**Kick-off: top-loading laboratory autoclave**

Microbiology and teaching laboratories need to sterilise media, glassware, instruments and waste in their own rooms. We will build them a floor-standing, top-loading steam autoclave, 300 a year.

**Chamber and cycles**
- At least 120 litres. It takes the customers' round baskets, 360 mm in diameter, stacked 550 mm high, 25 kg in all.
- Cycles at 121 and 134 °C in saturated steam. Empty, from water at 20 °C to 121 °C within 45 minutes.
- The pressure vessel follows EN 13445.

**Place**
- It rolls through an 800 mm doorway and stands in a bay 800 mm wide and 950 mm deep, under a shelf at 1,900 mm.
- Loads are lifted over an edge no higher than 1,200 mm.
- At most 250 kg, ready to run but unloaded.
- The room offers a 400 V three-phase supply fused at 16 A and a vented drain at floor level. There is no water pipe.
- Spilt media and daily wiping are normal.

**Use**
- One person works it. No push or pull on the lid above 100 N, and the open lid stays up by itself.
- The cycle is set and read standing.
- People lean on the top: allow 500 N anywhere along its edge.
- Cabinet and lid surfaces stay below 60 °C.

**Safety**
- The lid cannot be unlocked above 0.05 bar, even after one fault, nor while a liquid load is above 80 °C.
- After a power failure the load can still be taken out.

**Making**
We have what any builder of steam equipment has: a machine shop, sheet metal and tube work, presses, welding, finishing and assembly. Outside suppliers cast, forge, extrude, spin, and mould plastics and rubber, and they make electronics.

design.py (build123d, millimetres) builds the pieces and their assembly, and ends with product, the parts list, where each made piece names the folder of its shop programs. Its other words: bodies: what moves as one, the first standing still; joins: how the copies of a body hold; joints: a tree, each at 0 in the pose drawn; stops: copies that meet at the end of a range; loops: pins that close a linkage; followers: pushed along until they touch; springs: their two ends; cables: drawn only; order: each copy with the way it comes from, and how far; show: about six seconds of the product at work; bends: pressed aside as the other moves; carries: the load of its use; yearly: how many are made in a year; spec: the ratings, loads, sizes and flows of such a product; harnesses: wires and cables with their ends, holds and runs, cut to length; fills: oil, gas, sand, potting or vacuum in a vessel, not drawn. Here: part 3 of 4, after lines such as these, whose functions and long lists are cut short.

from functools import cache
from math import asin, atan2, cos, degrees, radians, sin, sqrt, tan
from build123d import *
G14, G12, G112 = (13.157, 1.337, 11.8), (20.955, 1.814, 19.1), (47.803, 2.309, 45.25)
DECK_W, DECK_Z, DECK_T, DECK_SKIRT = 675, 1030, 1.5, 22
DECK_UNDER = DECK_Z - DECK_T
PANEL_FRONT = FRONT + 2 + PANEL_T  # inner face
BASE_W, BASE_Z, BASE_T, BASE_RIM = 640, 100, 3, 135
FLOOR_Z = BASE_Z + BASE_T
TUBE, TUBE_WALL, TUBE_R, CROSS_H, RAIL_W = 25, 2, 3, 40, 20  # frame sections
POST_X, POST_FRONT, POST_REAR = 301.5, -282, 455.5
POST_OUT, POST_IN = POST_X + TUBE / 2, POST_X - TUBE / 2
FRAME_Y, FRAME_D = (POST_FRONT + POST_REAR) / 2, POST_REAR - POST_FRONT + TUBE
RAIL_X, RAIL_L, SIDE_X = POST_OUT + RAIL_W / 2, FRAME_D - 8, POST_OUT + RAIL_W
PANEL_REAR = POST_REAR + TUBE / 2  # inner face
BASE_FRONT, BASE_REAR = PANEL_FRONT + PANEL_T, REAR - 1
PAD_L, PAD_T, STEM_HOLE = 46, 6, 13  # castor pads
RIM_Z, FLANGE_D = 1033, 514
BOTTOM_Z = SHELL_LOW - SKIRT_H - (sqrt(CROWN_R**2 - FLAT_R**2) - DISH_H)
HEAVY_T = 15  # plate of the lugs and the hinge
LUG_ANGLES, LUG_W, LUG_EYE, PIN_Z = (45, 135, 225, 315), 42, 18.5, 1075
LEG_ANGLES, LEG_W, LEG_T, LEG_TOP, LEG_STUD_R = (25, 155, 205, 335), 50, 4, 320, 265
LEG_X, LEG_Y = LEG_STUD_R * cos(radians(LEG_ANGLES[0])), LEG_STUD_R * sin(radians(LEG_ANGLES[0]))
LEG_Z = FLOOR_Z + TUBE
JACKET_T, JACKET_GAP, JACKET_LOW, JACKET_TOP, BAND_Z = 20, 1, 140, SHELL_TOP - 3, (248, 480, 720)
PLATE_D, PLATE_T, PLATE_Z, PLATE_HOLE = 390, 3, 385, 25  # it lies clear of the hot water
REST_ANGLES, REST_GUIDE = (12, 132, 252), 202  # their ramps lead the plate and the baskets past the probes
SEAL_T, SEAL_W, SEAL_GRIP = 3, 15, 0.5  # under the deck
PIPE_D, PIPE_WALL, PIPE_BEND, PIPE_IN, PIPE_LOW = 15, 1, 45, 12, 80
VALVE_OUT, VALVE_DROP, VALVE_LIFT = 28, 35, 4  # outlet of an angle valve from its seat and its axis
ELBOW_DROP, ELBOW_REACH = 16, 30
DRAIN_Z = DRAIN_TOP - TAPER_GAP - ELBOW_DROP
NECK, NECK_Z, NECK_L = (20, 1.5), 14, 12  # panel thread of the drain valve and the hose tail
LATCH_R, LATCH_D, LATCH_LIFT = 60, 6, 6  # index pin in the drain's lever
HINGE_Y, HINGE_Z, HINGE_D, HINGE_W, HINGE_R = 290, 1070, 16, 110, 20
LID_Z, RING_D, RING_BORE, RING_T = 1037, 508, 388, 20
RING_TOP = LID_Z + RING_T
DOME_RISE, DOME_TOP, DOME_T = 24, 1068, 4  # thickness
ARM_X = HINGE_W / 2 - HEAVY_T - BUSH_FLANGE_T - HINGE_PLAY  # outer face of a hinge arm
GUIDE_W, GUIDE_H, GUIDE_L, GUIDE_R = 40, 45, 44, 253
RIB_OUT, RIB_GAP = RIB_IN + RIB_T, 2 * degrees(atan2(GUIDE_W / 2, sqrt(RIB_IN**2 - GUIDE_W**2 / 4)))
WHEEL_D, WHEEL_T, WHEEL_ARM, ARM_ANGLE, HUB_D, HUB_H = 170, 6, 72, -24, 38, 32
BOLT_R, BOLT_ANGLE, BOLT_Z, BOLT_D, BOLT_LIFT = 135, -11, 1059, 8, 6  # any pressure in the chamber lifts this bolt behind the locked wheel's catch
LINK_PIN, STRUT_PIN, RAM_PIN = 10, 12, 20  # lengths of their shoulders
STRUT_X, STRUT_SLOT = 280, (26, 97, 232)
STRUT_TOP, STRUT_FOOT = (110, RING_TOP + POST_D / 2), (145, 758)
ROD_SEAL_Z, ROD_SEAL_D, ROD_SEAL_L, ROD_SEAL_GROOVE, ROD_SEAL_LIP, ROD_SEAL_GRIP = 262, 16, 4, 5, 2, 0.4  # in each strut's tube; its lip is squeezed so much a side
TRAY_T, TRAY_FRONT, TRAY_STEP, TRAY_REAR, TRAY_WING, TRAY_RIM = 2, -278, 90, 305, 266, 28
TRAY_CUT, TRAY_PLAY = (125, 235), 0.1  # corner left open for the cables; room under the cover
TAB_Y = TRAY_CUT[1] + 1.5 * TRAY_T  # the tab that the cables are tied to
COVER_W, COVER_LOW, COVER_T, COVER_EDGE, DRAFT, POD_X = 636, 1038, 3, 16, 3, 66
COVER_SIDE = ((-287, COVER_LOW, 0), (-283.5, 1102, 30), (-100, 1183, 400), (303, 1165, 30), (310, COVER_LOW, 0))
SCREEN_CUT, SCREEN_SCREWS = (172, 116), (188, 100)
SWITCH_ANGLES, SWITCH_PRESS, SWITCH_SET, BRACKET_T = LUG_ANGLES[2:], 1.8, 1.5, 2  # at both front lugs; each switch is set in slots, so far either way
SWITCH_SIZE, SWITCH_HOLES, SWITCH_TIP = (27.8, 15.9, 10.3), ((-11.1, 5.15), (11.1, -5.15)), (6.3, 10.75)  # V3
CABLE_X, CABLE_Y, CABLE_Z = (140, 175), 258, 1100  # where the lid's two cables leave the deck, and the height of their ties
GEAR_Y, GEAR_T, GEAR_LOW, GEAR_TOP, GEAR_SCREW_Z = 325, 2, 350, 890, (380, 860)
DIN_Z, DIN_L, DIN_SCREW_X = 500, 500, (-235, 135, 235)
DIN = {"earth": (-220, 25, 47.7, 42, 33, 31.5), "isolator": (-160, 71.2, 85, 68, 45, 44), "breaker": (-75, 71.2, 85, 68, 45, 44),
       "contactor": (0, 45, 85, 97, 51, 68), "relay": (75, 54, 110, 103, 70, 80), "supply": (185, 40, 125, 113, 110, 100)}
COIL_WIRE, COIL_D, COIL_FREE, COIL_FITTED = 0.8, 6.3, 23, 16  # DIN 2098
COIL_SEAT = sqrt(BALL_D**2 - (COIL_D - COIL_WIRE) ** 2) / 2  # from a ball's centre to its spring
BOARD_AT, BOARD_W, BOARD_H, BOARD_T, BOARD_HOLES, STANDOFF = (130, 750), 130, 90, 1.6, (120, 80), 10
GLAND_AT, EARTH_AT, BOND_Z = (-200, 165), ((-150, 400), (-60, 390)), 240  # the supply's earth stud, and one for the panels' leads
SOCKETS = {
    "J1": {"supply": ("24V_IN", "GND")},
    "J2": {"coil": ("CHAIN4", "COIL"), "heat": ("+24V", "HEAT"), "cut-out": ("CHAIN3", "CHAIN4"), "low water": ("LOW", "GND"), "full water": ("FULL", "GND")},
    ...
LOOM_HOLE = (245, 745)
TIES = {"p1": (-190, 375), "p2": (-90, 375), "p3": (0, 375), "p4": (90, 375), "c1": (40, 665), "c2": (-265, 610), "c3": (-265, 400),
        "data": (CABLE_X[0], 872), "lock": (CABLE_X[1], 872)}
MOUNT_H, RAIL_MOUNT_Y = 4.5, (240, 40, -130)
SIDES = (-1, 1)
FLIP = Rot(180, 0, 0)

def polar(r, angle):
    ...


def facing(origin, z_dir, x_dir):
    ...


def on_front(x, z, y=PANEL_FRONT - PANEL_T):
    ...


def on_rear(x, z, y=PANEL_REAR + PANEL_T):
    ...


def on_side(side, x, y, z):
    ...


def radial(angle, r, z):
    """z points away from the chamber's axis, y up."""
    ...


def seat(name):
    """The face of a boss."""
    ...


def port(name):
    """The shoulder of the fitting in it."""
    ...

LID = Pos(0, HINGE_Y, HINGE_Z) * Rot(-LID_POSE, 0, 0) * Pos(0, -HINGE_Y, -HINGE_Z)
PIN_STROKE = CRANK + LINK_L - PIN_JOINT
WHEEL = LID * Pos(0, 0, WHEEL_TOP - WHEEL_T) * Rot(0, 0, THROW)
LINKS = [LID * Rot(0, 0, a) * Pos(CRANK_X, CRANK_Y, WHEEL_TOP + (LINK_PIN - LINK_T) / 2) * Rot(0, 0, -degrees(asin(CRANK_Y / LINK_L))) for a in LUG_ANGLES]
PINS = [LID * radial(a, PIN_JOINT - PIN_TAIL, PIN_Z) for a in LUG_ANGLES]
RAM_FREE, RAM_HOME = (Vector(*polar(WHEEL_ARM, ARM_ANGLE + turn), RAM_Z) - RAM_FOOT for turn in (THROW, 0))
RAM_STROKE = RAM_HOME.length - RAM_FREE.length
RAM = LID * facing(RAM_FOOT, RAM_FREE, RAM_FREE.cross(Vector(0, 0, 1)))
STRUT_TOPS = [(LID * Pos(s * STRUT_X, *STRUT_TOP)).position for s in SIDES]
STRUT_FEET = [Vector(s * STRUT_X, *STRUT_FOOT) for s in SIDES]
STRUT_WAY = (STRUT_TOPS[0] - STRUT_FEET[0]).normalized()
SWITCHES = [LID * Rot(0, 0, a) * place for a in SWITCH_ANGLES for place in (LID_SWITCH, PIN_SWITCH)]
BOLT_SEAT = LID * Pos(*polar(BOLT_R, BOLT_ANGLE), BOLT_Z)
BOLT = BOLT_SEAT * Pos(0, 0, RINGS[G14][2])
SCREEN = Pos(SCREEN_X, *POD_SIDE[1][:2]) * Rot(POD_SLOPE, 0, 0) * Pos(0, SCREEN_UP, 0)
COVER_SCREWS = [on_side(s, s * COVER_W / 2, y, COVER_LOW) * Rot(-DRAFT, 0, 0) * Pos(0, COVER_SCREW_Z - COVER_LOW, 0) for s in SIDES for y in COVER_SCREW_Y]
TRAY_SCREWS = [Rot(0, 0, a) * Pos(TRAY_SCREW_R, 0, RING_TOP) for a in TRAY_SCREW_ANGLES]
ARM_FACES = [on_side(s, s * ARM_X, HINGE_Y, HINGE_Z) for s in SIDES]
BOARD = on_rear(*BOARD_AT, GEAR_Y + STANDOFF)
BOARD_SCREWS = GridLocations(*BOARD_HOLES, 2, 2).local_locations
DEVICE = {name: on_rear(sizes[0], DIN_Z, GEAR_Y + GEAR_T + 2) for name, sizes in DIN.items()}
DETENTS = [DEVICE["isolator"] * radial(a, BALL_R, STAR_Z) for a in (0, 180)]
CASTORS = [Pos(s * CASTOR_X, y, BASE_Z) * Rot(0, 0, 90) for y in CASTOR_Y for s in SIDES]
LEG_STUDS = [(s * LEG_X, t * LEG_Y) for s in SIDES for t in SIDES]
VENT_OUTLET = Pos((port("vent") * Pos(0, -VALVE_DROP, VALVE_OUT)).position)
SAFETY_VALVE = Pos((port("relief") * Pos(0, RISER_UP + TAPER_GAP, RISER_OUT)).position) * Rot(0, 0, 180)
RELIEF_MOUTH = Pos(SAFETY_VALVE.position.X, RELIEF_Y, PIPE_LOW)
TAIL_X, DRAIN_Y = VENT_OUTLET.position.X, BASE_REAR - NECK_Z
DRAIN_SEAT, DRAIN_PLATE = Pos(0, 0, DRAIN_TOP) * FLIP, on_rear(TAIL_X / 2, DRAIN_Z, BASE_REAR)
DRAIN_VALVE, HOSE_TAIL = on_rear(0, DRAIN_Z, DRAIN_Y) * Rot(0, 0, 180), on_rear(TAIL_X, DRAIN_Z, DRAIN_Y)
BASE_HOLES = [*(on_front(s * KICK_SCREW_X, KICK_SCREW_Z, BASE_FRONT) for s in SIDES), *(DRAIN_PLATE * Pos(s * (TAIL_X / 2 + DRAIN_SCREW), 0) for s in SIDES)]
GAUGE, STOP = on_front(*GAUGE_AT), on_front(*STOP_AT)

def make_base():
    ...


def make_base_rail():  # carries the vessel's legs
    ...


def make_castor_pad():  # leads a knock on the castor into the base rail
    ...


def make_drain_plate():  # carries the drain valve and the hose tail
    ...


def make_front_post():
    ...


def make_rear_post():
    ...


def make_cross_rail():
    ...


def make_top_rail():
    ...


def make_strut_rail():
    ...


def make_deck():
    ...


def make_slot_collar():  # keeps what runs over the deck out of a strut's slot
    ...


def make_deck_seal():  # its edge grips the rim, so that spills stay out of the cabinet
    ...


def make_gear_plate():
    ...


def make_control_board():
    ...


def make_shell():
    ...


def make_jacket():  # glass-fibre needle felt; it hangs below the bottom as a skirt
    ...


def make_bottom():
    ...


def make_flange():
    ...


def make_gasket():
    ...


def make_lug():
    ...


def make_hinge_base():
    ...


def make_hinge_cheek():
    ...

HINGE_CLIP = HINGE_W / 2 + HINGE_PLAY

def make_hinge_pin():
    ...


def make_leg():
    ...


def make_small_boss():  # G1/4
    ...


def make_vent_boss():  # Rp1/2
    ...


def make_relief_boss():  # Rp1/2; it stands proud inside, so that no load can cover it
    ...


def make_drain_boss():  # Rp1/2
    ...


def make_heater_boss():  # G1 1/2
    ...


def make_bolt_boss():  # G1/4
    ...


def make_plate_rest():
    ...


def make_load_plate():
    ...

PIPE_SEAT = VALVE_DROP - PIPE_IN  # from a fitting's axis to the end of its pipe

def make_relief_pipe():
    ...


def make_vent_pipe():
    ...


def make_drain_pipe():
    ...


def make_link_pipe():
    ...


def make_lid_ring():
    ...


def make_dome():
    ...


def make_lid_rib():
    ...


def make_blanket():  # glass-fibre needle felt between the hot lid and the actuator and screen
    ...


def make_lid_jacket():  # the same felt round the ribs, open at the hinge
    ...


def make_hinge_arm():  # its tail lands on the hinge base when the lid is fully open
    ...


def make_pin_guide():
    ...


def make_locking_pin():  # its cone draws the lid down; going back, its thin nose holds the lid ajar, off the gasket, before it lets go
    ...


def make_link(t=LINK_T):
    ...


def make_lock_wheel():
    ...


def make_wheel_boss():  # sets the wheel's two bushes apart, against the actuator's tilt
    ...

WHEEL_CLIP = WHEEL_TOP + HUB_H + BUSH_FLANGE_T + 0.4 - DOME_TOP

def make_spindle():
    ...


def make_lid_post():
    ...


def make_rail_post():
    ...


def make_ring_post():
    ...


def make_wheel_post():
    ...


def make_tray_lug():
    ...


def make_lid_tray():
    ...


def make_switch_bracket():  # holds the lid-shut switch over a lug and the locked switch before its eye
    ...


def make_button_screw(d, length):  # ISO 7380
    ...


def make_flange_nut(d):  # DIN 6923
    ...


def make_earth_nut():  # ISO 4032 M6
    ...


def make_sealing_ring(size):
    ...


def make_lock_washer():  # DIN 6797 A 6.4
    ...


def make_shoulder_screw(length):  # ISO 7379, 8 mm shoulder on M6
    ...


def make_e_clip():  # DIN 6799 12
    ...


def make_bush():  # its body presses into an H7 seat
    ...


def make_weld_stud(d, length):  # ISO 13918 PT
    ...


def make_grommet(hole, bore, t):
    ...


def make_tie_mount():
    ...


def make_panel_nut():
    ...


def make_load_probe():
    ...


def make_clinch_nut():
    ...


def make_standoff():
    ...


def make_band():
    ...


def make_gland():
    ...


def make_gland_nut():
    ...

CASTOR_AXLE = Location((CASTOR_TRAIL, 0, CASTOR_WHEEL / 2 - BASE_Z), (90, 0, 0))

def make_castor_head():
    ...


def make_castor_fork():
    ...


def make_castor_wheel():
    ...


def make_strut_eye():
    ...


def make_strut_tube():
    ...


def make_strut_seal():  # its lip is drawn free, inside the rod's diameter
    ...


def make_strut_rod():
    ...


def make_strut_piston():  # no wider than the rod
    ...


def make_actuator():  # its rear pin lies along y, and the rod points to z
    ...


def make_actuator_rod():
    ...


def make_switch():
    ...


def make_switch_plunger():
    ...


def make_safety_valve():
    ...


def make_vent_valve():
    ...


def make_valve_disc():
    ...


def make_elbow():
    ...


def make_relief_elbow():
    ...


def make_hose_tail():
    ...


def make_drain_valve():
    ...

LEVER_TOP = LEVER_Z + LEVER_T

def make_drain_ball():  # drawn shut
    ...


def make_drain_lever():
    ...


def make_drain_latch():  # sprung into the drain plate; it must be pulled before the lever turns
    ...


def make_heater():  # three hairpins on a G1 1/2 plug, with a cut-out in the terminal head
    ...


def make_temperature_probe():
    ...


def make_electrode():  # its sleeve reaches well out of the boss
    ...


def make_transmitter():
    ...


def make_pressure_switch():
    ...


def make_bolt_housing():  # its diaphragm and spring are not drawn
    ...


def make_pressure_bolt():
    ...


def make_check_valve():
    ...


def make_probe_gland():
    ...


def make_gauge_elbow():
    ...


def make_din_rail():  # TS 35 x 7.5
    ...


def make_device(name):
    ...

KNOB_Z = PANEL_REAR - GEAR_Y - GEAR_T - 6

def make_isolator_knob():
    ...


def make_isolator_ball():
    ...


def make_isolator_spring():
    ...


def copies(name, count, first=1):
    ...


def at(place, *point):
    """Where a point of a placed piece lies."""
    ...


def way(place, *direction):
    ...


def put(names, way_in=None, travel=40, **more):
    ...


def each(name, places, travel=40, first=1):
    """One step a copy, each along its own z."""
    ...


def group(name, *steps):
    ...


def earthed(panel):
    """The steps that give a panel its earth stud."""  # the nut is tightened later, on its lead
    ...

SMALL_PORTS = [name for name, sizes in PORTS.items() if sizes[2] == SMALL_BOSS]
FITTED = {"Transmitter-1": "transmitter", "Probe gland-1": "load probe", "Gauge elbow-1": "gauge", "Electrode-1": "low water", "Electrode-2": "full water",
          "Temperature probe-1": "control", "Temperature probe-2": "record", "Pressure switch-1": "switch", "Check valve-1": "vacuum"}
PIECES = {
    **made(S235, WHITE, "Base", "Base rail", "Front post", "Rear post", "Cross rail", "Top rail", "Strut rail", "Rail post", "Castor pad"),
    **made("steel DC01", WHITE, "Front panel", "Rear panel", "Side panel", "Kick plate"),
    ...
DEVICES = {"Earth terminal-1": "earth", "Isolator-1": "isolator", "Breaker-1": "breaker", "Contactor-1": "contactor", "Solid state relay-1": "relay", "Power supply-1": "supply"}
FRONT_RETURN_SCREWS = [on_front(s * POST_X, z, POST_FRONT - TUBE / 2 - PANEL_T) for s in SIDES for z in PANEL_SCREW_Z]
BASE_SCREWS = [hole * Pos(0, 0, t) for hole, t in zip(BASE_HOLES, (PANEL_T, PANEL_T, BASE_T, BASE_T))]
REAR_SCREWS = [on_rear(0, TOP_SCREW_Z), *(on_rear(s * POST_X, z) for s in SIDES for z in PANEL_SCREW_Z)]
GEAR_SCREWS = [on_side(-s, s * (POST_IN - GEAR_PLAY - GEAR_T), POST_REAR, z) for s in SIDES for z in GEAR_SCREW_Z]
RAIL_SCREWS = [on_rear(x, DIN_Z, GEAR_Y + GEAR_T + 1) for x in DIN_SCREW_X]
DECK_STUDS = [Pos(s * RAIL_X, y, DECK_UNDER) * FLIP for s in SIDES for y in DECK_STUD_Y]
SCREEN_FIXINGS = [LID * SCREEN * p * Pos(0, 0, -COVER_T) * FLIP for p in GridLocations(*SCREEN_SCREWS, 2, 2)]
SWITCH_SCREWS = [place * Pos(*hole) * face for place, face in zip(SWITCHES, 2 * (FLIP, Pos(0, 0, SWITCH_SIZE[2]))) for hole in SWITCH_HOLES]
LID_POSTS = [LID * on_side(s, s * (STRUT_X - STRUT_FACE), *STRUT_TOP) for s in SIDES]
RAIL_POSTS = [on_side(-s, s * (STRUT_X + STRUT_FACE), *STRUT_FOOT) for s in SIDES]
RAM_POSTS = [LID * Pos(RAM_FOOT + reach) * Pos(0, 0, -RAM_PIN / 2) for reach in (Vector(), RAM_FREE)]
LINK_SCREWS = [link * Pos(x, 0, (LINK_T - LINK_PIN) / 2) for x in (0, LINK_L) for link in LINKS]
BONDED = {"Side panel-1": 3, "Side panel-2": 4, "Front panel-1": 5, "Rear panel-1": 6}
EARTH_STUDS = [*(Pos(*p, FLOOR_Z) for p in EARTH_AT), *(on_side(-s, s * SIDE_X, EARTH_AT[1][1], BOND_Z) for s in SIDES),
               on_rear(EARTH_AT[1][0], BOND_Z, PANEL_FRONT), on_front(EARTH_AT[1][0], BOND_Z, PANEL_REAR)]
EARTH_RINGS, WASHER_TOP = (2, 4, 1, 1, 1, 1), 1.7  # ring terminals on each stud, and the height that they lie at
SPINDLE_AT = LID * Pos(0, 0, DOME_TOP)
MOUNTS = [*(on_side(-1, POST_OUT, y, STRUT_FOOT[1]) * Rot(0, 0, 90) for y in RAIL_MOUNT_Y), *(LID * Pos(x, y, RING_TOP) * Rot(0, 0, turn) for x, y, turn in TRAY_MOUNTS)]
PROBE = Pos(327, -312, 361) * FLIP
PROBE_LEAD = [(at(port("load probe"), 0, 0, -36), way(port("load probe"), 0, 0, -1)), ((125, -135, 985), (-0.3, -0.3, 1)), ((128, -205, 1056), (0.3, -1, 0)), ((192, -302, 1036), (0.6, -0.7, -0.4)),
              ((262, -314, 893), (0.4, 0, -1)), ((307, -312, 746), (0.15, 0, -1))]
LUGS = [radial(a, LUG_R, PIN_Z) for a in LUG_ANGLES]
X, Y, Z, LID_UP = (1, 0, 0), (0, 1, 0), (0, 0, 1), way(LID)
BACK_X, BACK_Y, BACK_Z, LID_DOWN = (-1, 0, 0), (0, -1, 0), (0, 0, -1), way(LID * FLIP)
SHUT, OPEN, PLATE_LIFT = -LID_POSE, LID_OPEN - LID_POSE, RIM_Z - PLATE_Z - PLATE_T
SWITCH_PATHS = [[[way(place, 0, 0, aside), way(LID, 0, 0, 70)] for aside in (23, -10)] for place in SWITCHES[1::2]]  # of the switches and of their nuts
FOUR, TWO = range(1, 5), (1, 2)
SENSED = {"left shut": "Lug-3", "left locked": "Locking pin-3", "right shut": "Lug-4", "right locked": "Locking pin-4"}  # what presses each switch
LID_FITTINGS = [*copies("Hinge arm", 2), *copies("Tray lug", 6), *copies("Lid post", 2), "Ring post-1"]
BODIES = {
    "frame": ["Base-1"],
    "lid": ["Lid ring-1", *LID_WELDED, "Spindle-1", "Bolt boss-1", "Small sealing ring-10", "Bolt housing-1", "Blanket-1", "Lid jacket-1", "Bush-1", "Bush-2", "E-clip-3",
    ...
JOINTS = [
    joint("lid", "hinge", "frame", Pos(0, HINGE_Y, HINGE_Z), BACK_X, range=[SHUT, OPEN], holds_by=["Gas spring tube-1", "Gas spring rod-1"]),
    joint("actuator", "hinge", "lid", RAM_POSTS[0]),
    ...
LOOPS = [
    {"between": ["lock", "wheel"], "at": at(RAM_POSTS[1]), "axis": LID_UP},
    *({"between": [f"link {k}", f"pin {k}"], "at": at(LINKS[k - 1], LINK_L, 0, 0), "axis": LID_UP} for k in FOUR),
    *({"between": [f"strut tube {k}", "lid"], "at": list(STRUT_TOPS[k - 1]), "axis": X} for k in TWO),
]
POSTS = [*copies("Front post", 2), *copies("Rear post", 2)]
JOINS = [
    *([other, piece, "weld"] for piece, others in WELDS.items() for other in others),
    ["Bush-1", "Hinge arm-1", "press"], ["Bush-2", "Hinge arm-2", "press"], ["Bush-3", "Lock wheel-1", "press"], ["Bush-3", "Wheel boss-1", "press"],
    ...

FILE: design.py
ORDER = [
    put("Base-1"), *each("Clinch nut", [p * FLIP for p in BASE_HOLES], 15, 5), put([*copies("Base rail", 2), *POSTS, *copies("Earth stud", 2)], Z),
    put([*copies("Castor pad", 4), *copies("Leg stud", 4)], Z), put(copies("Cross rail", 2), Z, 50),
    *(step for k, side in zip(TWO, (BACK_X, X)) for step in (put([f"Top rail-{k}", f"Strut rail-{k}"], side), put(f"Rail post-{k}", side, 60))),
    *(put([f"Castor {part}-{k}" for part in ("head", "fork", "wheel")], BACK_Z) for k in FOUR), put(copies("Castor nut", 4), Z), put(copies("Earth washer", 2), Z), put(copies("Earth nut", 2), Z),
    put("Gland-1", Y), put("Gland nut-1", BACK_Y), put(copies("Tie mount", 3), BACK_X),
    group("vessel",
          put("Shell-1"), *each("Small boss", map(port, SMALL_PORTS)), *each("Vent boss", [port("vent")]), *each("Relief boss", [port("relief")], 60), *each("Heater boss", [port("heater")]),
          put(copies("Plate rest", 3), BACK_Z, 100), put("Bottom-1", BACK_Z), put("Drain boss-1", BACK_Z), *(put(f"Leg-{k}", (*polar(1, a), 0)) for k, a in enumerate(LEG_ANGLES, 1)),
          put("Flange-1", Z), *each("Lug", LUGS), put("Hinge base-1", Y), put(copies("Hinge cheek", 2), Z),
          put("Jacket-1", in_place="wound"), put(copies("Band", 3), in_place="tied"),
          *each("Small sealing ring", map(seat, SMALL_PORTS)), put("Heater sealing ring-1", Y),
          put("Heater-1", Y, 440), *(put(name, way(port(where)), 90) for name, where in FITTED.items()), put("Drain elbow-1", BACK_Z),
          put("Relief elbow-1", way(port("relief"))), put(["Safety valve-1", "Safety valve disc-1"], Z, 120), put(["Vent valve-1", "Vent valve disc-1"], way(port("vent"))),
          put("Relief pipe-1", Y, 120), put("Vent pipe-1", BACK_Z, 800), put("Drain pipe-1", Y, 440)),
    put("@vessel", Z, 1000), put(copies("Leg nut", 4), Z),
    group("drain",
          put(["Drain valve-1", "Drain ball-1"]), put("Link pipe-1", X), put("Hose tail-1", X), put("Drain plate-1", Y), put(copies("Panel nut", 2), Y),
          put(["Drain lever-1", "Drain latch-1"], Y), put("Lever screw-1", Y)),
    put("@drain", Y, 70), put(copies("Base screw", 2, 3), Y),
    group("switchgear",
          put("Gear plate-1"), put(copies("Standoff", 4), BACK_Y), put(["DIN rail-1", "Loom grommet-1"], Y), *each("Panel screw", RAIL_SCREWS, first=19),
          *(put([name, "Isolator knob-1", *copies("Isolator ball", 2), *copies("Isolator spring", 2)] if key == "isolator" else name, Y) for name, key in DEVICES.items()), put("Control board-1", Y), put(copies("Board screw", 4), Y)),
    put("@switchgear", Y, 170), *each("Panel screw", GEAR_SCREWS),
    group("deck", put("Deck-1"), put(copies("Deck stud", 4), BACK_Z), put(copies("Slot collar", 2), Z), put("Deck seal-1", BACK_Z), put(copies("Deck grommet", 2), Z)),
    put("@deck", Z, 110), put(copies("Deck nut", 4), BACK_Z), put("Gasket-1", Z), put("Load plate-1", Z, 780),
    group("lid",
          put("Lid ring-1"), *(put(name, LID_UP) for name in ("Dome-1", ["Spindle-1", "Bolt boss-1"], copies("Pin guide", 4), copies("Lid rib", 4), LID_FITTINGS)), put("Bush-1", BACK_X), put("Bush-2", X),
          put("Small sealing ring-10", LID_UP), put(["Bolt housing-1", "Pressure bolt-1"], LID_UP), *each("Locking pin", PINS, 110),
          group("wheel", put("Lock wheel-1"), put(["Wheel boss-1", "Wheel post-1"], LID_UP), put("Bush-3", LID_DOWN), put("Bush-4", LID_UP)),
          put("@wheel", LID_UP, 70), put("E-clip-3", BACK_X), put(copies("Link", 4), LID_UP), put(copies("Link screw", 8), LID_UP),
          put("Blanket-1", LID_UP), put("Lid jacket-1", in_place="wound"), put(["Actuator-1", "Actuator rod-1"], LID_UP), put(copies("Actuator screw", 2), LID_UP),
          group("tray",
                put("Lid tray-1"), put(copies("Switch bracket", 2), LID_UP), put(copies("Tie mount", 5, 4), LID_UP), *each("Clinch nut", [LID * p * FLIP for p in COVER_SCREWS]),
                *(step for k, (front, back) in enumerate(SWITCH_PATHS) for step in (
                    *(put([f"Microswitch-{2 * k + n}", f"Microswitch plunger-{2 * k + n}"], path=front) for n in (2, 1)),
                    put(copies("Switch screw", 4, 4 * k + 1), path=front), put(copies("Switch nut", 4, 4 * k + 1), path=back)))),
          put("@tray", LID_DOWN, 100), put(copies("Tray screw", 6), LID_DOWN)),
    put("@lid", Z, 120), put("Hinge pin-1", X, 130), put(["E-clip-1", "E-clip-2"], Y),
    *(put([*(f"Gas spring {part}-{k}" for part in ("tube", "eye", "rod", "piston")), f"Rod seal-{k}"], path=[[0, 22, 0], list(STRUT_WAY * 420)]) for k in TWO), *each("Strut screw", LID_POSTS),
    *(put(f"Strut screw-{k}", path=[[-25 * s, 0, 0], [0, 0, -40], [120 * s, 0, 0]]) for k, s in enumerate(SIDES, 3)),
    group("cover", put("Cover-1"), put(["Screen housing-1", "Screen fascia-1", "Screen glass-1"], way(LID * SCREEN)), *each("Cover screw", SCREEN_FIXINGS, 20)),
    put("@cover", LID_UP, 200), *each("Cover screw", [LID * p for p in COVER_SCREWS], first=5),
    group("left", *earthed("Side panel-1")), put("@left", BACK_X, 60), group("right", *earthed("Side panel-2")), put("@right", X, 60),
    *each("Panel screw", FRONT_RETURN_SCREWS, first=5),
    group("front",
          *earthed("Front panel-1"), put("Kick plate-1", Y), put("Rating plate-1", BACK_Y), put([f"Gauge {part}-1" for part in ("case", "dial", "pointer", "window")], BACK_Y, 70), put("Gauge clamp-1", Y, 60),
          put(["Stop legend-1", "Stop body-1", "Stop head-1"], BACK_Y), put("Stop contacts-1", Y)),
    put("@front", BACK_Y, 70), put("Panel screw-11", BACK_Y), put(copies("Base screw", 2), BACK_Y),
    group("rear", *earthed("Rear panel-1")), put("@rear", Y), *each("Panel screw", REAR_SCREWS, first=12),
    put("Load probe-1", BACK_Y),
]


def end(copy, by, place, point=(0, 0, 0), out=(0, 0, 1), row=(1, 0, 0), **more):
    return {"on": copy, "by": by, "at": at(place, *point), "out": way(place, *out), "row": way(place, *row), **more}


def terminals(name, side, pitch, front=False):
    """The row of screw terminals on top (1) or underneath (-1) of a rail device; coils have theirs on its front."""
    _, _, height, depth, nose, shoulder = DIN[name]
    point = (0, side * nose / 2, (depth + shoulder) / 2 + 5.5) if front else (0, side * height / 2, shoulder / 2 + 5.5)
    return end(next(copy for copy, key in DEVICES.items() if key == name), "ferrule", DEVICE[name], point, (0, side, 0), pitch=pitch)


def lead(copy, where, point, out=(0, 0, 1)):
    return end(copy, "lead", port(where), point, out)


def stud(k, out):
    return end(f"Earth stud-{k}", "ring M6", EARTH_STUDS[k - 1], (0, 0, WASHER_TOP), out, Z)


def socket(ref):
    return {"board": "Control board-1", "ref": ref}


def on_plate(**bundles):
    return {name: {"tie": "Gear plate-1", "at": [TIES[name][0], GEAR_Y + GEAR_T + d / 2, TIES[name][1]], "along": along} for name, (d, along) in bundles.items()}


def on_mount(k, d):
    return {"tie": f"Tie mount-{k}", "at": at(MOUNTS[k - 1], 0, 0, MOUNT_H + d / 2), "along": way(MOUNTS[k - 1], *Y)}


def signals(ref, size="AWG24 PTFE"):
    """A wire from each pin of the socket to its unit; the cut-out has a cable of its own."""
    pins = [(unit, *pin) for unit, nets in SOCKETS[ref].items() for pin in zip(FOUR, nets, ("red", "black", "orange", "white"))]
    return [[net, f"{ref}.{k}", f"{unit}.{pin}", f"{size} {colour}", AMPS.get(unit, 0.02)] for k, (unit, pin, net, colour) in enumerate(pins, 1) if unit != "cut-out"]


def in_series(unit, first):
    """From the lock's socket through the right switch and the left one, and back."""
    start, finish = SOCKETS["J4"][unit]
    hops = ((start, f"J4.{first}", f"right {unit}.1"), (f"{start}_LINK", f"right {unit}.2", f"left {unit}.1"), (finish, f"left {unit}.2", f"J4.{first + 1}"))
    return [[*hop, f"AWG24 PTFE {colour}", AMPS[unit]] for hop, colour in zip(hops, ("red", "orange", "black"))]


def phases(tag, start, finish, count=3, size="2.5 mm2"):
    return [[net + tag, f"{start}.{pin}", f"{finish}.{pin}", f"{size} {colour}", amps] for pin, (net, colour, amps) in enumerate(CORES[:count], 1)]


def link(name, a, b, wires, *run):
    return {"name": name, "after": "@switchgear", "ends": {"a": a, "b": b}, "runs": [{"via": ["a", *run, "b"], "dressed": True}], "wires": wires}


def hose(name, kind, d, a, b, *run, **more):
    return {"name": name, "ends": {"a": a, "b": b}, "runs": [["a", *run, "b"]], "cables": [{"kind": kind, "d": d, "from": "a", "to": "b"}], **more}


AMPS = {"supply": 2.7, "actuator": 1.5, "vent": 0.42, "stop": 0.7, "coil": 0.23, "cut-out": 0.23, "shut": 0.67, "locked": 0.65}
CORES = (("L1", "brown", 11.5), ("L2", "black", 11), ("L3", "grey", 11), ("N", "blue", 0.6), ("PE", "green-yellow", 0))
BELOW, PANELS = (0, -1, 0), ("left", "right", "front", "rear")
# All is laid while the cabinet is open; what goes to a panel has a loop, so that the panel can stand aside, connected
HARNESSES = [
    {"name": "Power", "after": "Panel screw-4",
     "ends": {"wall": {"by": "open", "at": [-940, 280, 7], "out": [0.6, 0.8, 0]}, "strip": {"by": "strip", "at": [GLAND_AT[0], 385, 270], "along": Z},
              "isolator": terminals("isolator", -1, 17.8), "earth": terminals("earth", -1, 6), "breaker": terminals("breaker", -1, 17.8),
              "contactor": terminals("contactor", -1, 12), "relay": terminals("relay", -1, 15), "supply": terminals("supply", -1, 7),
              "heater": end("Heater-1", "ferrule", port("heater"), (0, 0, 76), pitch=10), "stud": stud(1, BELOW)},
     "holds": {"gland": {"by": "Gland-1", "at": [GLAND_AT[0], BASE_REAR + 10, GLAND_AT[1]], "along": Y}, **on_plate(p1=(16, X), p2=(10, X), p3=(10, X), p4=(8, X))},
     "runs": [["wall", 1045, [-760, 540, 7], [-420, 640, 60], [-240, 590, 150], "gland", 165, "strip", 140, "p1", 100, "p2", 90, "p3", 90, "p4", 150, "supply"],
              ["p1", 100, "isolator"], ["p1", 125, "earth"], ["p1", 340, [-150, 350, 200], "stud"], ["p2", 100, "breaker"], ["p3", 105, "contactor"], ["p3", 165, [0, 390, 330], "heater"], ["p4", 105, "relay"]],
     "cables": [{"kind": "5x2.5 grey cable", "d": 13, "from": "wall", "to": "strip", "cores": [[net, str(k), str(k), colour, amps] for k, (net, colour, amps) in enumerate(CORES, 1)]}],
     "wires": [*phases("", "strip", "isolator", 4), *phases("_FUSED", "breaker", "contactor"), *phases("_HEAT", "relay", "heater", size="2.5 mm2 silicone"),
               ["L1_FUSED", "breaker.1", "supply.1", "1.5 mm2 brown", 0.6], ["N_FUSED", "breaker.4", "supply.2", "1.5 mm2 blue", 0.6],
               *(["PE", *ends, "2.5 mm2 silicone green-yellow"] for ends in (("strip.5", "stud.1"), ("stud.1", "earth.1"), ("earth.2", "heater.4"), ("earth.3", "supply.3")))]},
    {"name": "Panel earths", "after": "Panel screw-4",  # the deck is earthed by its four studs and serrated nuts
     "ends": {"frame": stud(2, BELOW), **{panel: stud(k, BELOW) for panel, k in zip(PANELS, BONDED.values())}},
     "holds": {"y": {"at": [EARTH_AT[1][0], 310, FLOOR_Z + 25], "along": Y}},
     "runs": [["frame", 90, "y"], ["y", 480, [-150, 250, 112], [-260, 270, 160], "left"], ["y", 680, [0, 290, 190], [230, 270, 160], "right"],
              ["y", 950, [-80, 200, 120], [-170, 0, 120], [-20, -200, 120], [-60, -280, 150], "front"], ["y", 400, [-120, 330, 190], [-110, 410, 160], "rear"]],
     "wires": [["PE", "frame.1", f"{panel}.1", "2.5 mm2 silicone green-yellow"] for panel in PANELS]},
    link("Isolator link", terminals("isolator", 1, 17.8), terminals("breaker", 1, 17.8), phases("_ON", "a", "b", 4), 165, [-118, 356, 620]),
    link("Contactor link", terminals("contactor", 1, 12), terminals("relay", 1, 15), phases("_SAFE", "a", "b"), 145, [38, 371, 615]),
    {"name": "24 V", "after": "@switchgear", "ends": {"J1": socket("J1"), "supply": terminals("supply", 1, 7)}, "runs": [["J1", 180, "supply"]], "wires": signals("J1", "AWG18")},
    {"name": "Heat control", "after": "Panel screw-4",
     "ends": {"J2": socket("J2"), "coil": terminals("contactor", 1, 12, True), "heat": terminals("relay", 1, 12, True),
              "cut-out": end("Heater-1", "ferrule", port("heater"), (42, 0, 50), X, Z, pitch=8),
              "low water": lead("Electrode-1", "low water", (0, 0, 24)), "full water": lead("Electrode-2", "full water", (0, 0, 24))},
     "holds": {**on_plate(c1=(6, X), c2=(6, Z), c3=(6, Z)), "y": {"at": [-170, 315, 320], "along": X}},
     "runs": [{"via": ["J2", 105, "c1", 330, "c2", 210, "c3", 155, "y"], "cover": "ties"}, ["c1", 210, [0, 410, 620], "coil"], ["c1", 210, [70, 415, 620], "heat"],
              ["y", 140, "cut-out"], ["y", 85, "low water"], ["y", 115, "full water"]],
     "wires": signals("J2", "AWG24 PTFE 600 V"),
     "cables": [{"kind": "2x0.25 silicone cable", "d": 4.2, "from": "J2", "to": "cut-out",  # sheathed, as it enters the heater's head beside the mains
                 "cores": [[net, str(k + 4), str(k), colour, AMPS["cut-out"]] for k, net, colour in zip(TWO, SOCKETS["J2"]["cut-out"], ("red", "black"))]}]},
    {"name": "Sensors", "after": "Panel screw-4",
     "ends": {"J3": socket("J3"), "stop": end("Stop contacts-1", "ferrule", STOP, (0, 0, -47), BACK_Z, Y, pitch=20),
              "switch": lead("Pressure switch-1", "switch", (0, -13.5, 36), BELOW), "transmitter": lead("Transmitter-1", "transmitter", (0, -11, 42), BELOW),
              "vent": lead("Vent valve-1", "vent", (0, -19, 55), BELOW), "load probe": lead("Probe gland-1", "load probe", (0, 0, 22)),
              "control": lead("Temperature probe-1", "control", (0, 0, 22)), "record": lead("Temperature probe-2", "record", (0, 0, 22))},
     "holds": {"r1": on_mount(1, 6), "r2": on_mount(2, 6), "r3": on_mount(3, 4), "y": {"at": [315, 0, 495], "along": Z}},
     "runs": [{"via": ["J3", 235, [215, 380, 748], [LOOM_HOLE[0], GEAR_Y, LOOM_HOLE[1]], "r1", 220, [305, STRUT_FOOT[0], 730], "r2", 305, "y"], "cover": "ties"}, ["r2", 175, "r3", 400, [300, -170, 620], [275, -215, 640], "stop"],
              ["r1", 230, "vent"], ["r2", 185, "transmitter"], {"via": ["r2", 210, "load probe"], "cover": "sleeve"}, ["y", 115, "control"], ["y", 115, "record"], ["r3", 235, [225, -210, 810], "switch"]],
     "wires": signals("J3")},
    {"name": "Lock", "after": "Strut screw-4",
     "ends": {"J4": socket("J4"), "actuator": end("Actuator-1", "lead", RAM, (-60, 0, 29), BACK_X, Z),
              **{name: end(f"Microswitch-{k}", "lead", place, (0, -SWITCH_SIZE[1] / 2, SWITCH_SIZE[2] / 2), BELOW) for k, (name, place) in enumerate(zip(SENSED, SWITCHES), 1)}},
     "holds": {**on_plate(lock=(6, Z)), "tab": {"tie": "Lid tray-1", "at": at(LID, CABLE_X[1], TAB_Y, CABLE_Z + 3), "along": way(LID, *Y)},
               **{f"m{k}": on_mount(k, 3) for k in range(5, 9)}},
     "runs": [{"via": ["J4", 105, "lock", 285, [CABLE_X[1], CABLE_Y, DECK_Z - 20], [CABLE_X[1], CABLE_Y, DECK_Z + 10], "tab"], "cover": "sleeve"}, ["tab", 185, at(LID, 140, 200, 1135), "actuator"],
              {"via": ["tab", 255, at(LID, 230, 205, 1105), at(LID, 295, 130, 1090), "m5", 185, "m6", 320, at(LID, 255, -250, 1065), "m7", 185, "m8"], "cover": "ties"},
              ["m6", 175, at(LID, 240, -165, 1125), "right shut"], ["m6", 155, "right locked"], ["m8", 160, at(LID, -170, -235, 1095), "left shut"], ["m8", 170, at(LID, -200, -255, 1070), "left locked"]],
     "wires": [*signals("J4", "AWG22 silicone")[:2], *in_series("shut", 3), *in_series("locked", 5)]},
    {"name": "Screen", "after": "Strut screw-4",
     "ends": {"J5": socket("J5"), "screen": end("Screen housing-1", "pluggable 3.81 4", LID * SCREEN, (0, SCREEN_CUT[1] / 2 - 1, -20), Y)},
     "holds": {**on_plate(data=(5, Z)), "tab": {"tie": "Lid tray-1", "at": at(LID, CABLE_X[0], TAB_Y, CABLE_Z + 3), "along": way(LID, *Y)},
               "mount": on_mount(4, 5)},
     "runs": [["J5", 115, "data", 285, [CABLE_X[0], CABLE_Y, DECK_Z - 20], [CABLE_X[0], CABLE_Y, DECK_Z + 10], "tab", 365, at(LID, 200, 185, 1122), at(LID, 268, 80, 1090), "mount",
               380, at(LID, 250, -100, 1110), at(LID, 200, -20, 1125), at(LID, 170, -70, 1155), "screen"]],
     "cables": [{"kind": "4x0.25 grey silicone cable", "d": 4.6, "from": "J5", "to": "screen",
                 "cores": [[net, str(k), str(k), colour, 0.25] for k, (net, colour) in enumerate(zip(sum(SOCKETS["J5"].values(), ()), ("red", "black", "white", "blue")), 1)]}]},
    hose("Gauge line", "PTFE hose", 6, end("Gauge elbow-1", "fitting", port("gauge"), (0, -22, 20), BELOW), end("Gauge case-1", "fitting", GAUGE, (-25, 0, -48), BACK_X, Z),
         720, [-285, -40, 590], [-270, -200, 590], [-280, -235, 800], after="Panel screw-4"),
    hose("Vent hose", "blue silicone hose", 19, end("Hose tail-1", "fitting", HOSE_TAIL, (0, 0, NECK_Z + NECK_L + 6)), {"by": "open", "at": [-1099, 576, 10], "out": [0.98, 0.2, 0]}, 1490, [60, 680, 10], [-814, 639, 10]),
]


def act(name, moves, grip, place, by, curve):
    return {"act": name, "joint": moves, "from": curve[0][0], "to": curve[-1][0], "grip": grip, "at": place, "hold": "Base-1", "by": by, "curve": curve, "source": "worked"}


def flow(of, start, finish, passing, blocked, bore):
    return {"of": of, "bar": WORKING_BAR, "in": start, "out": finish, "open": passing, "shut": blocked, "bore": bore}


WORKING_BAR = 2.4
LID_EDGE, STRUTS = at(LID, 0, COVER_SIDE[0][0] + COVER_T / 2, COVER_LOW), copies("Gas spring piston", 2)
LID_BROW = at(LID, 0, *((3 * a + b) / 4 for a, b in zip(COVER_SIDE[1][:2], COVER_SIDE[2][:2])))
ROD_SEALS = [[f"Rod seal-{k}", f"Gas spring rod-{k}"] for k in TWO]
DETENT_BALLS, DETENT_SPRINGS = [[f"Isolator ball-{k}", "Isolator knob-1"] for k in TWO], copies("Isolator spring", 2)
SPEC = {
    "size": [DECK_W, None, None], "grams": 200000, "volts": 400, "watts": 7500, "bar": WORKING_BAR, "range_c": [5, 138], "hot": {"Heater-1": 160},
    "wetted": ["Shell-1", "Bottom-1", "Flange-1", "Gasket-1", "Lid ring-1", "Dome-1", "Load plate-1"], "meets": ["water", "autoclave"],
    "mates": [["Relief boss-1", "G1/2"], ["Small boss-1", "G1/4"]], "loads": [{"in": "Shell-1", "bar": WORKING_BAR}],
    "work": [{"drive": "lock", "by": "motor", "out": "pin 1", "travel": PIN_STROKE, "newtons": 130, "rated": 500}],
    "flows": [flow("water", [0, 0, BOTTOM_Z - 6], at(HOSE_TAIL, 0, 0, 30), {"drain latch": LATCH_LIFT, "drain": 90}, {"drain": 0, "vent": VALVE_LIFT}, 8),
              flow("steam", at(port("vent"), 0, 0, -30), at(HOSE_TAIL, 0, 0, 30), {"vent": 0}, {"vent": VALVE_LIFT}, 6),
              flow("steam", at(port("relief"), 0, 0, -50), at(RELIEF_MOUTH, 0, 0, 5), {"relief": VALVE_LIFT}, {"relief": 0}, 6)],
    "acts": [
        act("switch on the isolator", "isolator", "Isolator knob-1", at(DEVICE["isolator"], 0, 0, KNOB_Z + 20), [*DETENT_BALLS, *DETENT_SPRINGS],
            [[0, 100], [10, 185], [20, 340], [30, 230], [45, 50], [60, -115], [70, -190], [80, -100], [90, -45]]),
        act("lift the lid", "lid", "Cover-1", LID_EDGE, ROD_SEALS, [[SHUT + 3, -8], [0, 5], [12, 10], [25, 9], [42, -3], [52, -14], [OPEN, -27]]),  # unlocked, it rises 3 degrees or more by itself
        act("lift", "plate", "Load plate-1", [PLATE_HOLE / 2, 0, PLATE_Z], [], [[0, 27], [PLATE_LIFT, 27]]),
        act("shut and seat the lid", "lid", "Cover-1", LID_BROW, [*ROD_SEALS, "bending of the gasket's lip"], [[OPEN, 43], [42, 24], [25, 19], [0, 31], [SHUT + 0.5, 56], [SHUT, 83]]),
        act("emergency stop", "stop", "Stop head-1", at(STOP, 0, 0, 36), ["bought latch"], [[0, 8], [3, 30], [3.5, 10], [5, 20]]),
        act("pull the drain's latch", "drain latch", "Drain latch-1", at(DRAIN_VALVE, LATCH_R, 0, 37), ["bought latch"], [[0, 6], [LATCH_LIFT, 12]]),
        act("open the drain", "drain", "Drain lever-1", at(DRAIN_VALVE, 75, 0, 29), ["friction of the ball's seats"], [[0, 0], [3, 28], [10, 18], [90, 18]]),
    ],
}

product = {
    "name": "Top-loading laboratory autoclave, 135 L",
    "yearly": 300,
    "pieces": PIECES, "bodies": BODIES, "joins": JOINS, "joints": JOINTS, "loops": LOOPS, "order": ORDER, "harnesses": HARNESSES, "spec": SPEC,
    "springs": [*({"copy": strut, "from": ["frame", list(foot)], "to": ["lid", list(top)]} for strut, foot, top in zip(STRUTS, STRUT_FEET, STRUT_TOPS)),
                *({"copy": spring, "from": ["frame", at(place, 0, 0, COIL_SEAT + COIL_FITTED)], "to": [f"detent {k}", at(place, 0, 0, COIL_SEAT)]} for k, spring, place in zip(TWO, DETENT_SPRINGS, DETENTS))],
    "bends": ROD_SEALS,
    "carries": [{"on": ["Load plate-1"], "newtons": 300}], "fills": [{"in": "Bottom-1", "of": "water", "litres": 27.5}],
    # The load probe's lead, from its gland on; its cores are wired from the gland to the board
    "cables": [{"d": 5, "finish": "#b9b6a8 rubber", "through": [["frame", list(point), list(heading)] for point, heading in PROBE_LEAD] + [["probe", at(PROBE), way(PROBE)]]}],
    # Shut, the lid lies on the gasket's lip; the gasket's body is 0.4 lower, so that the pins can draw it down
    "stops": [{"joint": "lid", "at": OPEN, "between": ["Hinge arm-1", "Hinge base-1"]}, {"joint": "lid", "at": SHUT, "between": ["Lid ring-1", "Gasket-1"]}],
    "followers": [*({"joint": name, "between": [f"Microswitch plunger-{k}", other], "toward": -1} for k, (name, other) in enumerate(SENSED.items(), 1)),
                  *({"joint": f"detent {k}", "between": pair, "toward": -1} for k, pair in zip(TWO, DETENT_BALLS))],
    "show": [{"move": {"lid": OPEN}, "seconds": 1}, {"move": {"lid": SHUT}, "seconds": 1.5}, {"move": {"lock": RAM_STROKE}, "seconds": 0.6},
             {"move": {"vent": VALVE_LIFT, "bolt": BOLT_LIFT, "pointer": 108}, "seconds": 1}, {"move": {"vent": 0, "bolt": 0, "pointer": 0}, "seconds": 0.7},
             {"move": {"lock": 0}, "seconds": 0.6}, {"move": {"lid": 0}, "seconds": 0.6}],
}

if __name__ == "__main__":
    once = cache(lambda make, *sizes: make(*sizes))
    assembly = Compound(children=[
        make_base(),  # Base-1
        *[on_rear(s * LEG_X, FLOOR_Z + TUBE / 2, FRAME_Y - RAIL_L / 2) * once(make_base_rail) for s in SIDES],  # Base rail
        *[Pos(s * POST_X, POST_FRONT, FLOOR_Z) * once(make_front_post) for s in SIDES],  # Front post
        *[Pos(s * POST_X, POST_REAR, FLOOR_Z) * Rot(0, 0, 180) * once(make_rear_post) for s in SIDES],  # Rear post
        *[on_side(s, -s * POST_IN, y + s * TUBE / 2, DECK_UNDER - CROSS_H / 2) * once(make_cross_rail) for s, y in ((1, PANEL_FRONT), (-1, PANEL_REAR))],  # Cross rail
        *[on_rear(s * RAIL_X, DECK_UNDER - TUBE / 2, FRAME_Y - RAIL_L / 2) * once(make_top_rail) for s in SIDES],  # Top rail
        *[on_rear(s * RAIL_X, STRUT_FOOT[1], FRAME_Y - RAIL_L / 2) * once(make_strut_rail) for s in SIDES],  # Strut rail
        *[place * once(make_rail_post) for place in RAIL_POSTS],  # Rail post
        *[place * once(make_castor_head) for place in CASTORS],  # Castor head
        *[place * once(make_castor_fork) for place in CASTORS],  # Castor fork
        *[place * CASTOR_AXLE * once(make_castor_wheel) for place in CASTORS],  # Castor wheel
        *[place * Pos(0, 0, BASE_T) * once(make_castor_pad) for place in CASTORS],  # Castor pad
        *[place * Pos(0, 0, BASE_T + PAD_T) * once(make_flange_nut, 12) for place in CASTORS],  # Castor nut
        *[place * once(make_weld_stud, 6, 16) for place in EARTH_STUDS],  # Earth stud
        *[place * Pos(0, 0, 1) * once(make_lock_washer) for place in EARTH_STUDS],  # Earth washer
        *[place * Pos(0, 0, WASHER_TOP + rings) * once(make_earth_nut) for place, rings in zip(EARTH_STUDS, EARTH_RINGS)],  # Earth nut
        on_rear(*GLAND_AT, BASE_REAR) * make_gland(),  # Gland-1
        on_rear(*GLAND_AT, BASE_REAR) * make_gland_nut(),  # Gland nut-1
        make_shell(),  # Shell-1
        Pos(0, 0, BOTTOM_Z) * make_bottom(),  # Bottom-1
        Pos(0, 0, RIM_Z) * make_flange(),  # Flange-1
        Pos(0, 0, RIM_Z) * make_gasket(),  # Gasket-1
        *[place * once(make_lug) for place in LUGS],  # Lug
        Pos(0, HINGE_Y, RIM_Z - HEAVY_T) * make_hinge_base(),  # Hinge base-1
        *[on_side(s, s * (HINGE_W / 2 - HEAVY_T), HINGE_Y, HINGE_Z) * once(make_hinge_cheek) for s in SIDES],  # Hinge cheek
        on_side(1, 0, HINGE_Y, HINGE_Z) * make_hinge_pin(),  # Hinge pin-1
        *[on_side(s, s * HINGE_CLIP, HINGE_Y, HINGE_Z) * Rot(0, 0, 90 + 90 * s) * once(make_e_clip) for s in SIDES],  # E-clip
        *[Rot(0, 0, a) * Pos(0, 0, LEG_Z) * once(make_leg) for a in LEG_ANGLES],  # Leg
        *[Pos(*p, LEG_Z) * once(make_weld_stud, 8, 20) for p in LEG_STUDS],  # Leg stud
        *[Pos(*p, LEG_Z + LEG_T) * once(make_flange_nut, 8) for p in LEG_STUDS],  # Leg nut
        *[seat(name) * once(make_small_boss) for name in SMALL_PORTS],  # Small boss
        seat("vent") * make_vent_boss(),  # Vent boss-1
        seat("relief") * make_relief_boss(),  # Relief boss-1
        seat("heater") * make_heater_boss(),  # Heater boss-1
        DRAIN_SEAT * make_drain_boss(),  # Drain boss-1
        *[place * once(make_sealing_ring, G14) for place in (*map(seat, SMALL_PORTS), BOLT_SEAT)],  # Small sealing ring
        seat("heater") * make_sealing_ring(G112),  # Heater sealing ring-1
        *[Rot(0, 0, a) * on_front(0, PLATE_Z, HEAVY_T / 2) * once(make_plate_rest) for a in REST_ANGLES],  # Plate rest
        Pos(0, 0, PLATE_Z) * make_load_plate(),  # Load plate-1
        make_jacket(),  # Jacket-1
        *[Pos(0, 0, z) * once(make_band) for z in BAND_Z],  # Band
        port("heater") * make_heater(),  # Heater-1
        *[port(name) * once(make_temperature_probe) for name in ("control", "record")],  # Temperature probe
        *[port(name) * once(make_electrode) for name in ("low water", "full water")],  # Electrode
        port("transmitter") * make_transmitter(),  # Transmitter-1
        port("switch") * make_pressure_switch(),  # Pressure switch-1
        port("vacuum") * make_check_valve(),  # Check valve-1
        port("load probe") * make_probe_gland(),  # Probe gland-1
        port("gauge") * make_gauge_elbow(),  # Gauge elbow-1
        port("relief") * make_relief_elbow(),  # Relief elbow-1
        SAFETY_VALVE * make_safety_valve(),  # Safety valve-1
        SAFETY_VALVE * make_valve_disc(),  # Safety valve disc-1
        port("vent") * make_vent_valve(),  # Vent valve-1
        port("vent") * Pos(0, 0, VALVE_LIFT) * make_valve_disc(),  # Vent valve disc-1
        RELIEF_MOUTH * FLIP * make_relief_pipe(),  # Relief pipe-1
        VENT_OUTLET * Pos(0, 0, PIPE_IN) * make_vent_pipe(),  # Vent pipe-1
        DRAIN_PLATE * make_drain_plate(),  # Drain plate-1
        HOSE_TAIL * make_hose_tail(),  # Hose tail-1
        *[place * once(make_panel_nut) for place in (DRAIN_VALVE, HOSE_TAIL)],  # Panel nut
        *[place * once(make_tie_mount) for place in MOUNTS],  # Tie mount
        PROBE * make_load_probe(),  # Load probe-1
        Pos(0, 0, DRAIN_Z + ELBOW_DROP) * make_elbow(),  # Drain elbow-1
        on_rear(0, DRAIN_Z, ELBOW_REACH - PIPE_IN) * make_drain_pipe(),  # Drain pipe-1
        DRAIN_VALVE * make_drain_valve(),  # Drain valve-1
        DRAIN_VALVE * make_drain_ball(),  # Drain ball-1
        DRAIN_VALVE * make_drain_lever(),  # Drain lever-1
        DRAIN_VALVE * Pos(0, 0, LEVER_TOP) * once(make_button_screw, 4, 8),  # Lever screw-1
        DRAIN_VALVE * Pos(LATCH_R, 0) * make_drain_latch(),  # Drain latch-1
        on_side(1, PIPE_SEAT, DRAIN_Y, DRAIN_Z) * make_link_pipe(),  # Link pipe-1
        Pos(0, GEAR_Y, 0) * make_gear_plate(),  # Gear plate-1
        on_rear(*LOOM_HOLE, GEAR_Y + GEAR_T) * make_grommet(25, 19, GEAR_T),  # Loom grommet-1
        on_rear(0, DIN_Z, GEAR_Y + GEAR_T) * make_din_rail(),  # DIN rail-1
        DEVICE["earth"] * make_device("earth"),  # Earth terminal-1
        DEVICE["isolator"] * make_device("isolator"),  # Isolator-1
        DEVICE["isolator"] * make_isolator_knob(),  # Isolator knob-1
        *[place * once(make_isolator_ball) for place in DETENTS],  # Isolator ball
        *[place * Pos(0, 0, COIL_SEAT) * once(make_isolator_spring) for place in DETENTS],  # Isolator spring
        DEVICE["breaker"] * make_device("breaker"),  # Breaker-1
        DEVICE["contactor"] * make_device("contactor"),  # Contactor-1
        DEVICE["relay"] * make_device("relay"),  # Solid state relay-1
        DEVICE["supply"] * make_device("supply"),  # Power supply-1
        BOARD * make_control_board(),  # Control board-1
        *[BOARD * p * Pos(0, 0, -STANDOFF) * once(make_standoff) for p in BOARD_SCREWS],  # Standoff
        *[BOARD * p * Pos(0, 0, BOARD_T) * once(make_button_screw, 3, 6) for p in BOARD_SCREWS],  # Board screw
        Pos(0, 0, DECK_Z) * make_deck(),  # Deck-1
        *[Pos(s * STRUT_X, (STRUT_SLOT[1] + STRUT_SLOT[2]) / 2, DECK_Z) * once(make_slot_collar) for s in SIDES],  # Slot collar
        Pos(0, 0, DECK_UNDER - SEAL_T) * make_deck_seal(),  # Deck seal-1
        *[place * once(make_weld_stud, 6, 40) for place in DECK_STUDS],  # Deck stud
        *[place * Pos(0, 0, TUBE) * once(make_flange_nut, 6) for place in DECK_STUDS],  # Deck nut
        *[Pos(x, CABLE_Y, DECK_Z) * once(make_grommet, 16, 12, DECK_T) for x in CABLE_X],  # Deck grommet
        LID * Pos(0, 0, LID_Z) * make_lid_ring(),  # Lid ring-1
        LID * Pos(0, 0, DOME_TOP - DOME_T) * FLIP * make_dome(),  # Dome-1
        *[LID * Pos(0, 0, RING_TOP) * Rot(0, 0, a + RIB_GAP / 2) * once(make_lid_rib) for a in LUG_ANGLES],  # Lid rib
        LID * Pos(0, 0, RING_TOP + GUIDE_H) * make_blanket(),  # Blanket-1
        LID * make_lid_jacket(),  # Lid jacket-1
        BOLT_SEAT * make_bolt_boss(),  # Bolt boss-1
        BOLT * make_bolt_housing(),  # Bolt housing-1
        BOLT * make_pressure_bolt(),  # Pressure bolt-1
        SPINDLE_AT * make_spindle(),  # Spindle-1
        SPINDLE_AT * Pos(0, 0, WHEEL_CLIP) * once(make_e_clip),  # E-clip-3
        *[LID * on_side(1, x, HINGE_Y, HINGE_Z) * once(make_hinge_arm) for x in (-ARM_X, ARM_X - HEAVY_T)],  # Hinge arm
        *[place * once(make_bush) for place in (*ARM_FACES, WHEEL * FLIP, WHEEL * Pos(0, 0, WHEEL_T + HUB_H))],  # Bush
        *[LID * radial(a, GUIDE_R, PIN_Z) * once(make_pin_guide) for a in LUG_ANGLES],  # Pin guide
        *[place * once(make_locking_pin) for place in PINS],  # Locking pin
        *[place * once(make_link) for place in LINKS],  # Link
        *[place * once(make_shoulder_screw, LINK_PIN) for place in LINK_SCREWS],  # Link screw
        WHEEL * make_lock_wheel(),  # Lock wheel-1
        WHEEL * Pos(0, 0, WHEEL_T) * make_wheel_boss(),  # Wheel boss-1
        RAM_POSTS[0] * make_ring_post(),  # Ring post-1
        RAM_POSTS[1] * make_wheel_post(),  # Wheel post-1
        *[place * once(make_shoulder_screw, RAM_PIN) for place in RAM_POSTS],  # Actuator screw
        RAM * make_actuator(),  # Actuator-1
        RAM * Pos(0, 0, RAM_FREE.length) * make_actuator_rod(),  # Actuator rod-1
        *[place * once(make_lid_post) for place in LID_POSTS],  # Lid post
        *[facing(p, -STRUT_WAY, X) * once(make_strut_tube) for p in STRUT_TOPS],  # Gas spring tube
        *[facing(p, -STRUT_WAY, X) * once(make_strut_eye) for p in STRUT_TOPS],  # Gas spring eye
        *[facing(p, -STRUT_WAY, X) * Pos(0, 0, ROD_SEAL_Z) * once(make_strut_seal) for p in STRUT_TOPS],  # Rod seal
        *[facing(p, STRUT_WAY, X) * once(make_strut_rod) for p in STRUT_FEET],  # Gas spring rod
        *[facing(p, STRUT_WAY, X) * once(make_strut_piston) for p in STRUT_FEET],  # Gas spring piston
        *[place * once(make_shoulder_screw, STRUT_PIN) for place in LID_POSTS + RAIL_POSTS],  # Strut screw
        *[LID * place * once(make_tray_lug) for place in TRAY_SCREWS],  # Tray lug
        LID * make_lid_tray(),  # Lid tray-1
        *[LID * place * Pos(0, 0, -TRAY_T) * FLIP * once(make_button_screw, 5, 8) for place in TRAY_SCREWS],  # Tray screw
        *[LID * place * Pos(0, 0, -COVER_T - TRAY_PLAY - TRAY_T) * FLIP * once(make_clinch_nut) for place in COVER_SCREWS],  # Clinch nut
        *[place * Pos(0, 0, -BASE_T) * FLIP * once(make_clinch_nut) for place in BASE_HOLES],  # Clinch nut
        *[place * once(make_button_screw, 4, 8) for place in BASE_SCREWS],  # Base screw
        *[LID * Rot(0, 0, a) * once(make_switch_bracket) for a in SWITCH_ANGLES],  # Switch bracket
        *[place * once(make_switch) for place in SWITCHES],  # Microswitch
        *[place * once(make_switch_plunger) for place in SWITCHES],  # Microswitch plunger
        *[place * once(make_button_screw, 3, 20) for place in SWITCH_SCREWS],  # Switch screw
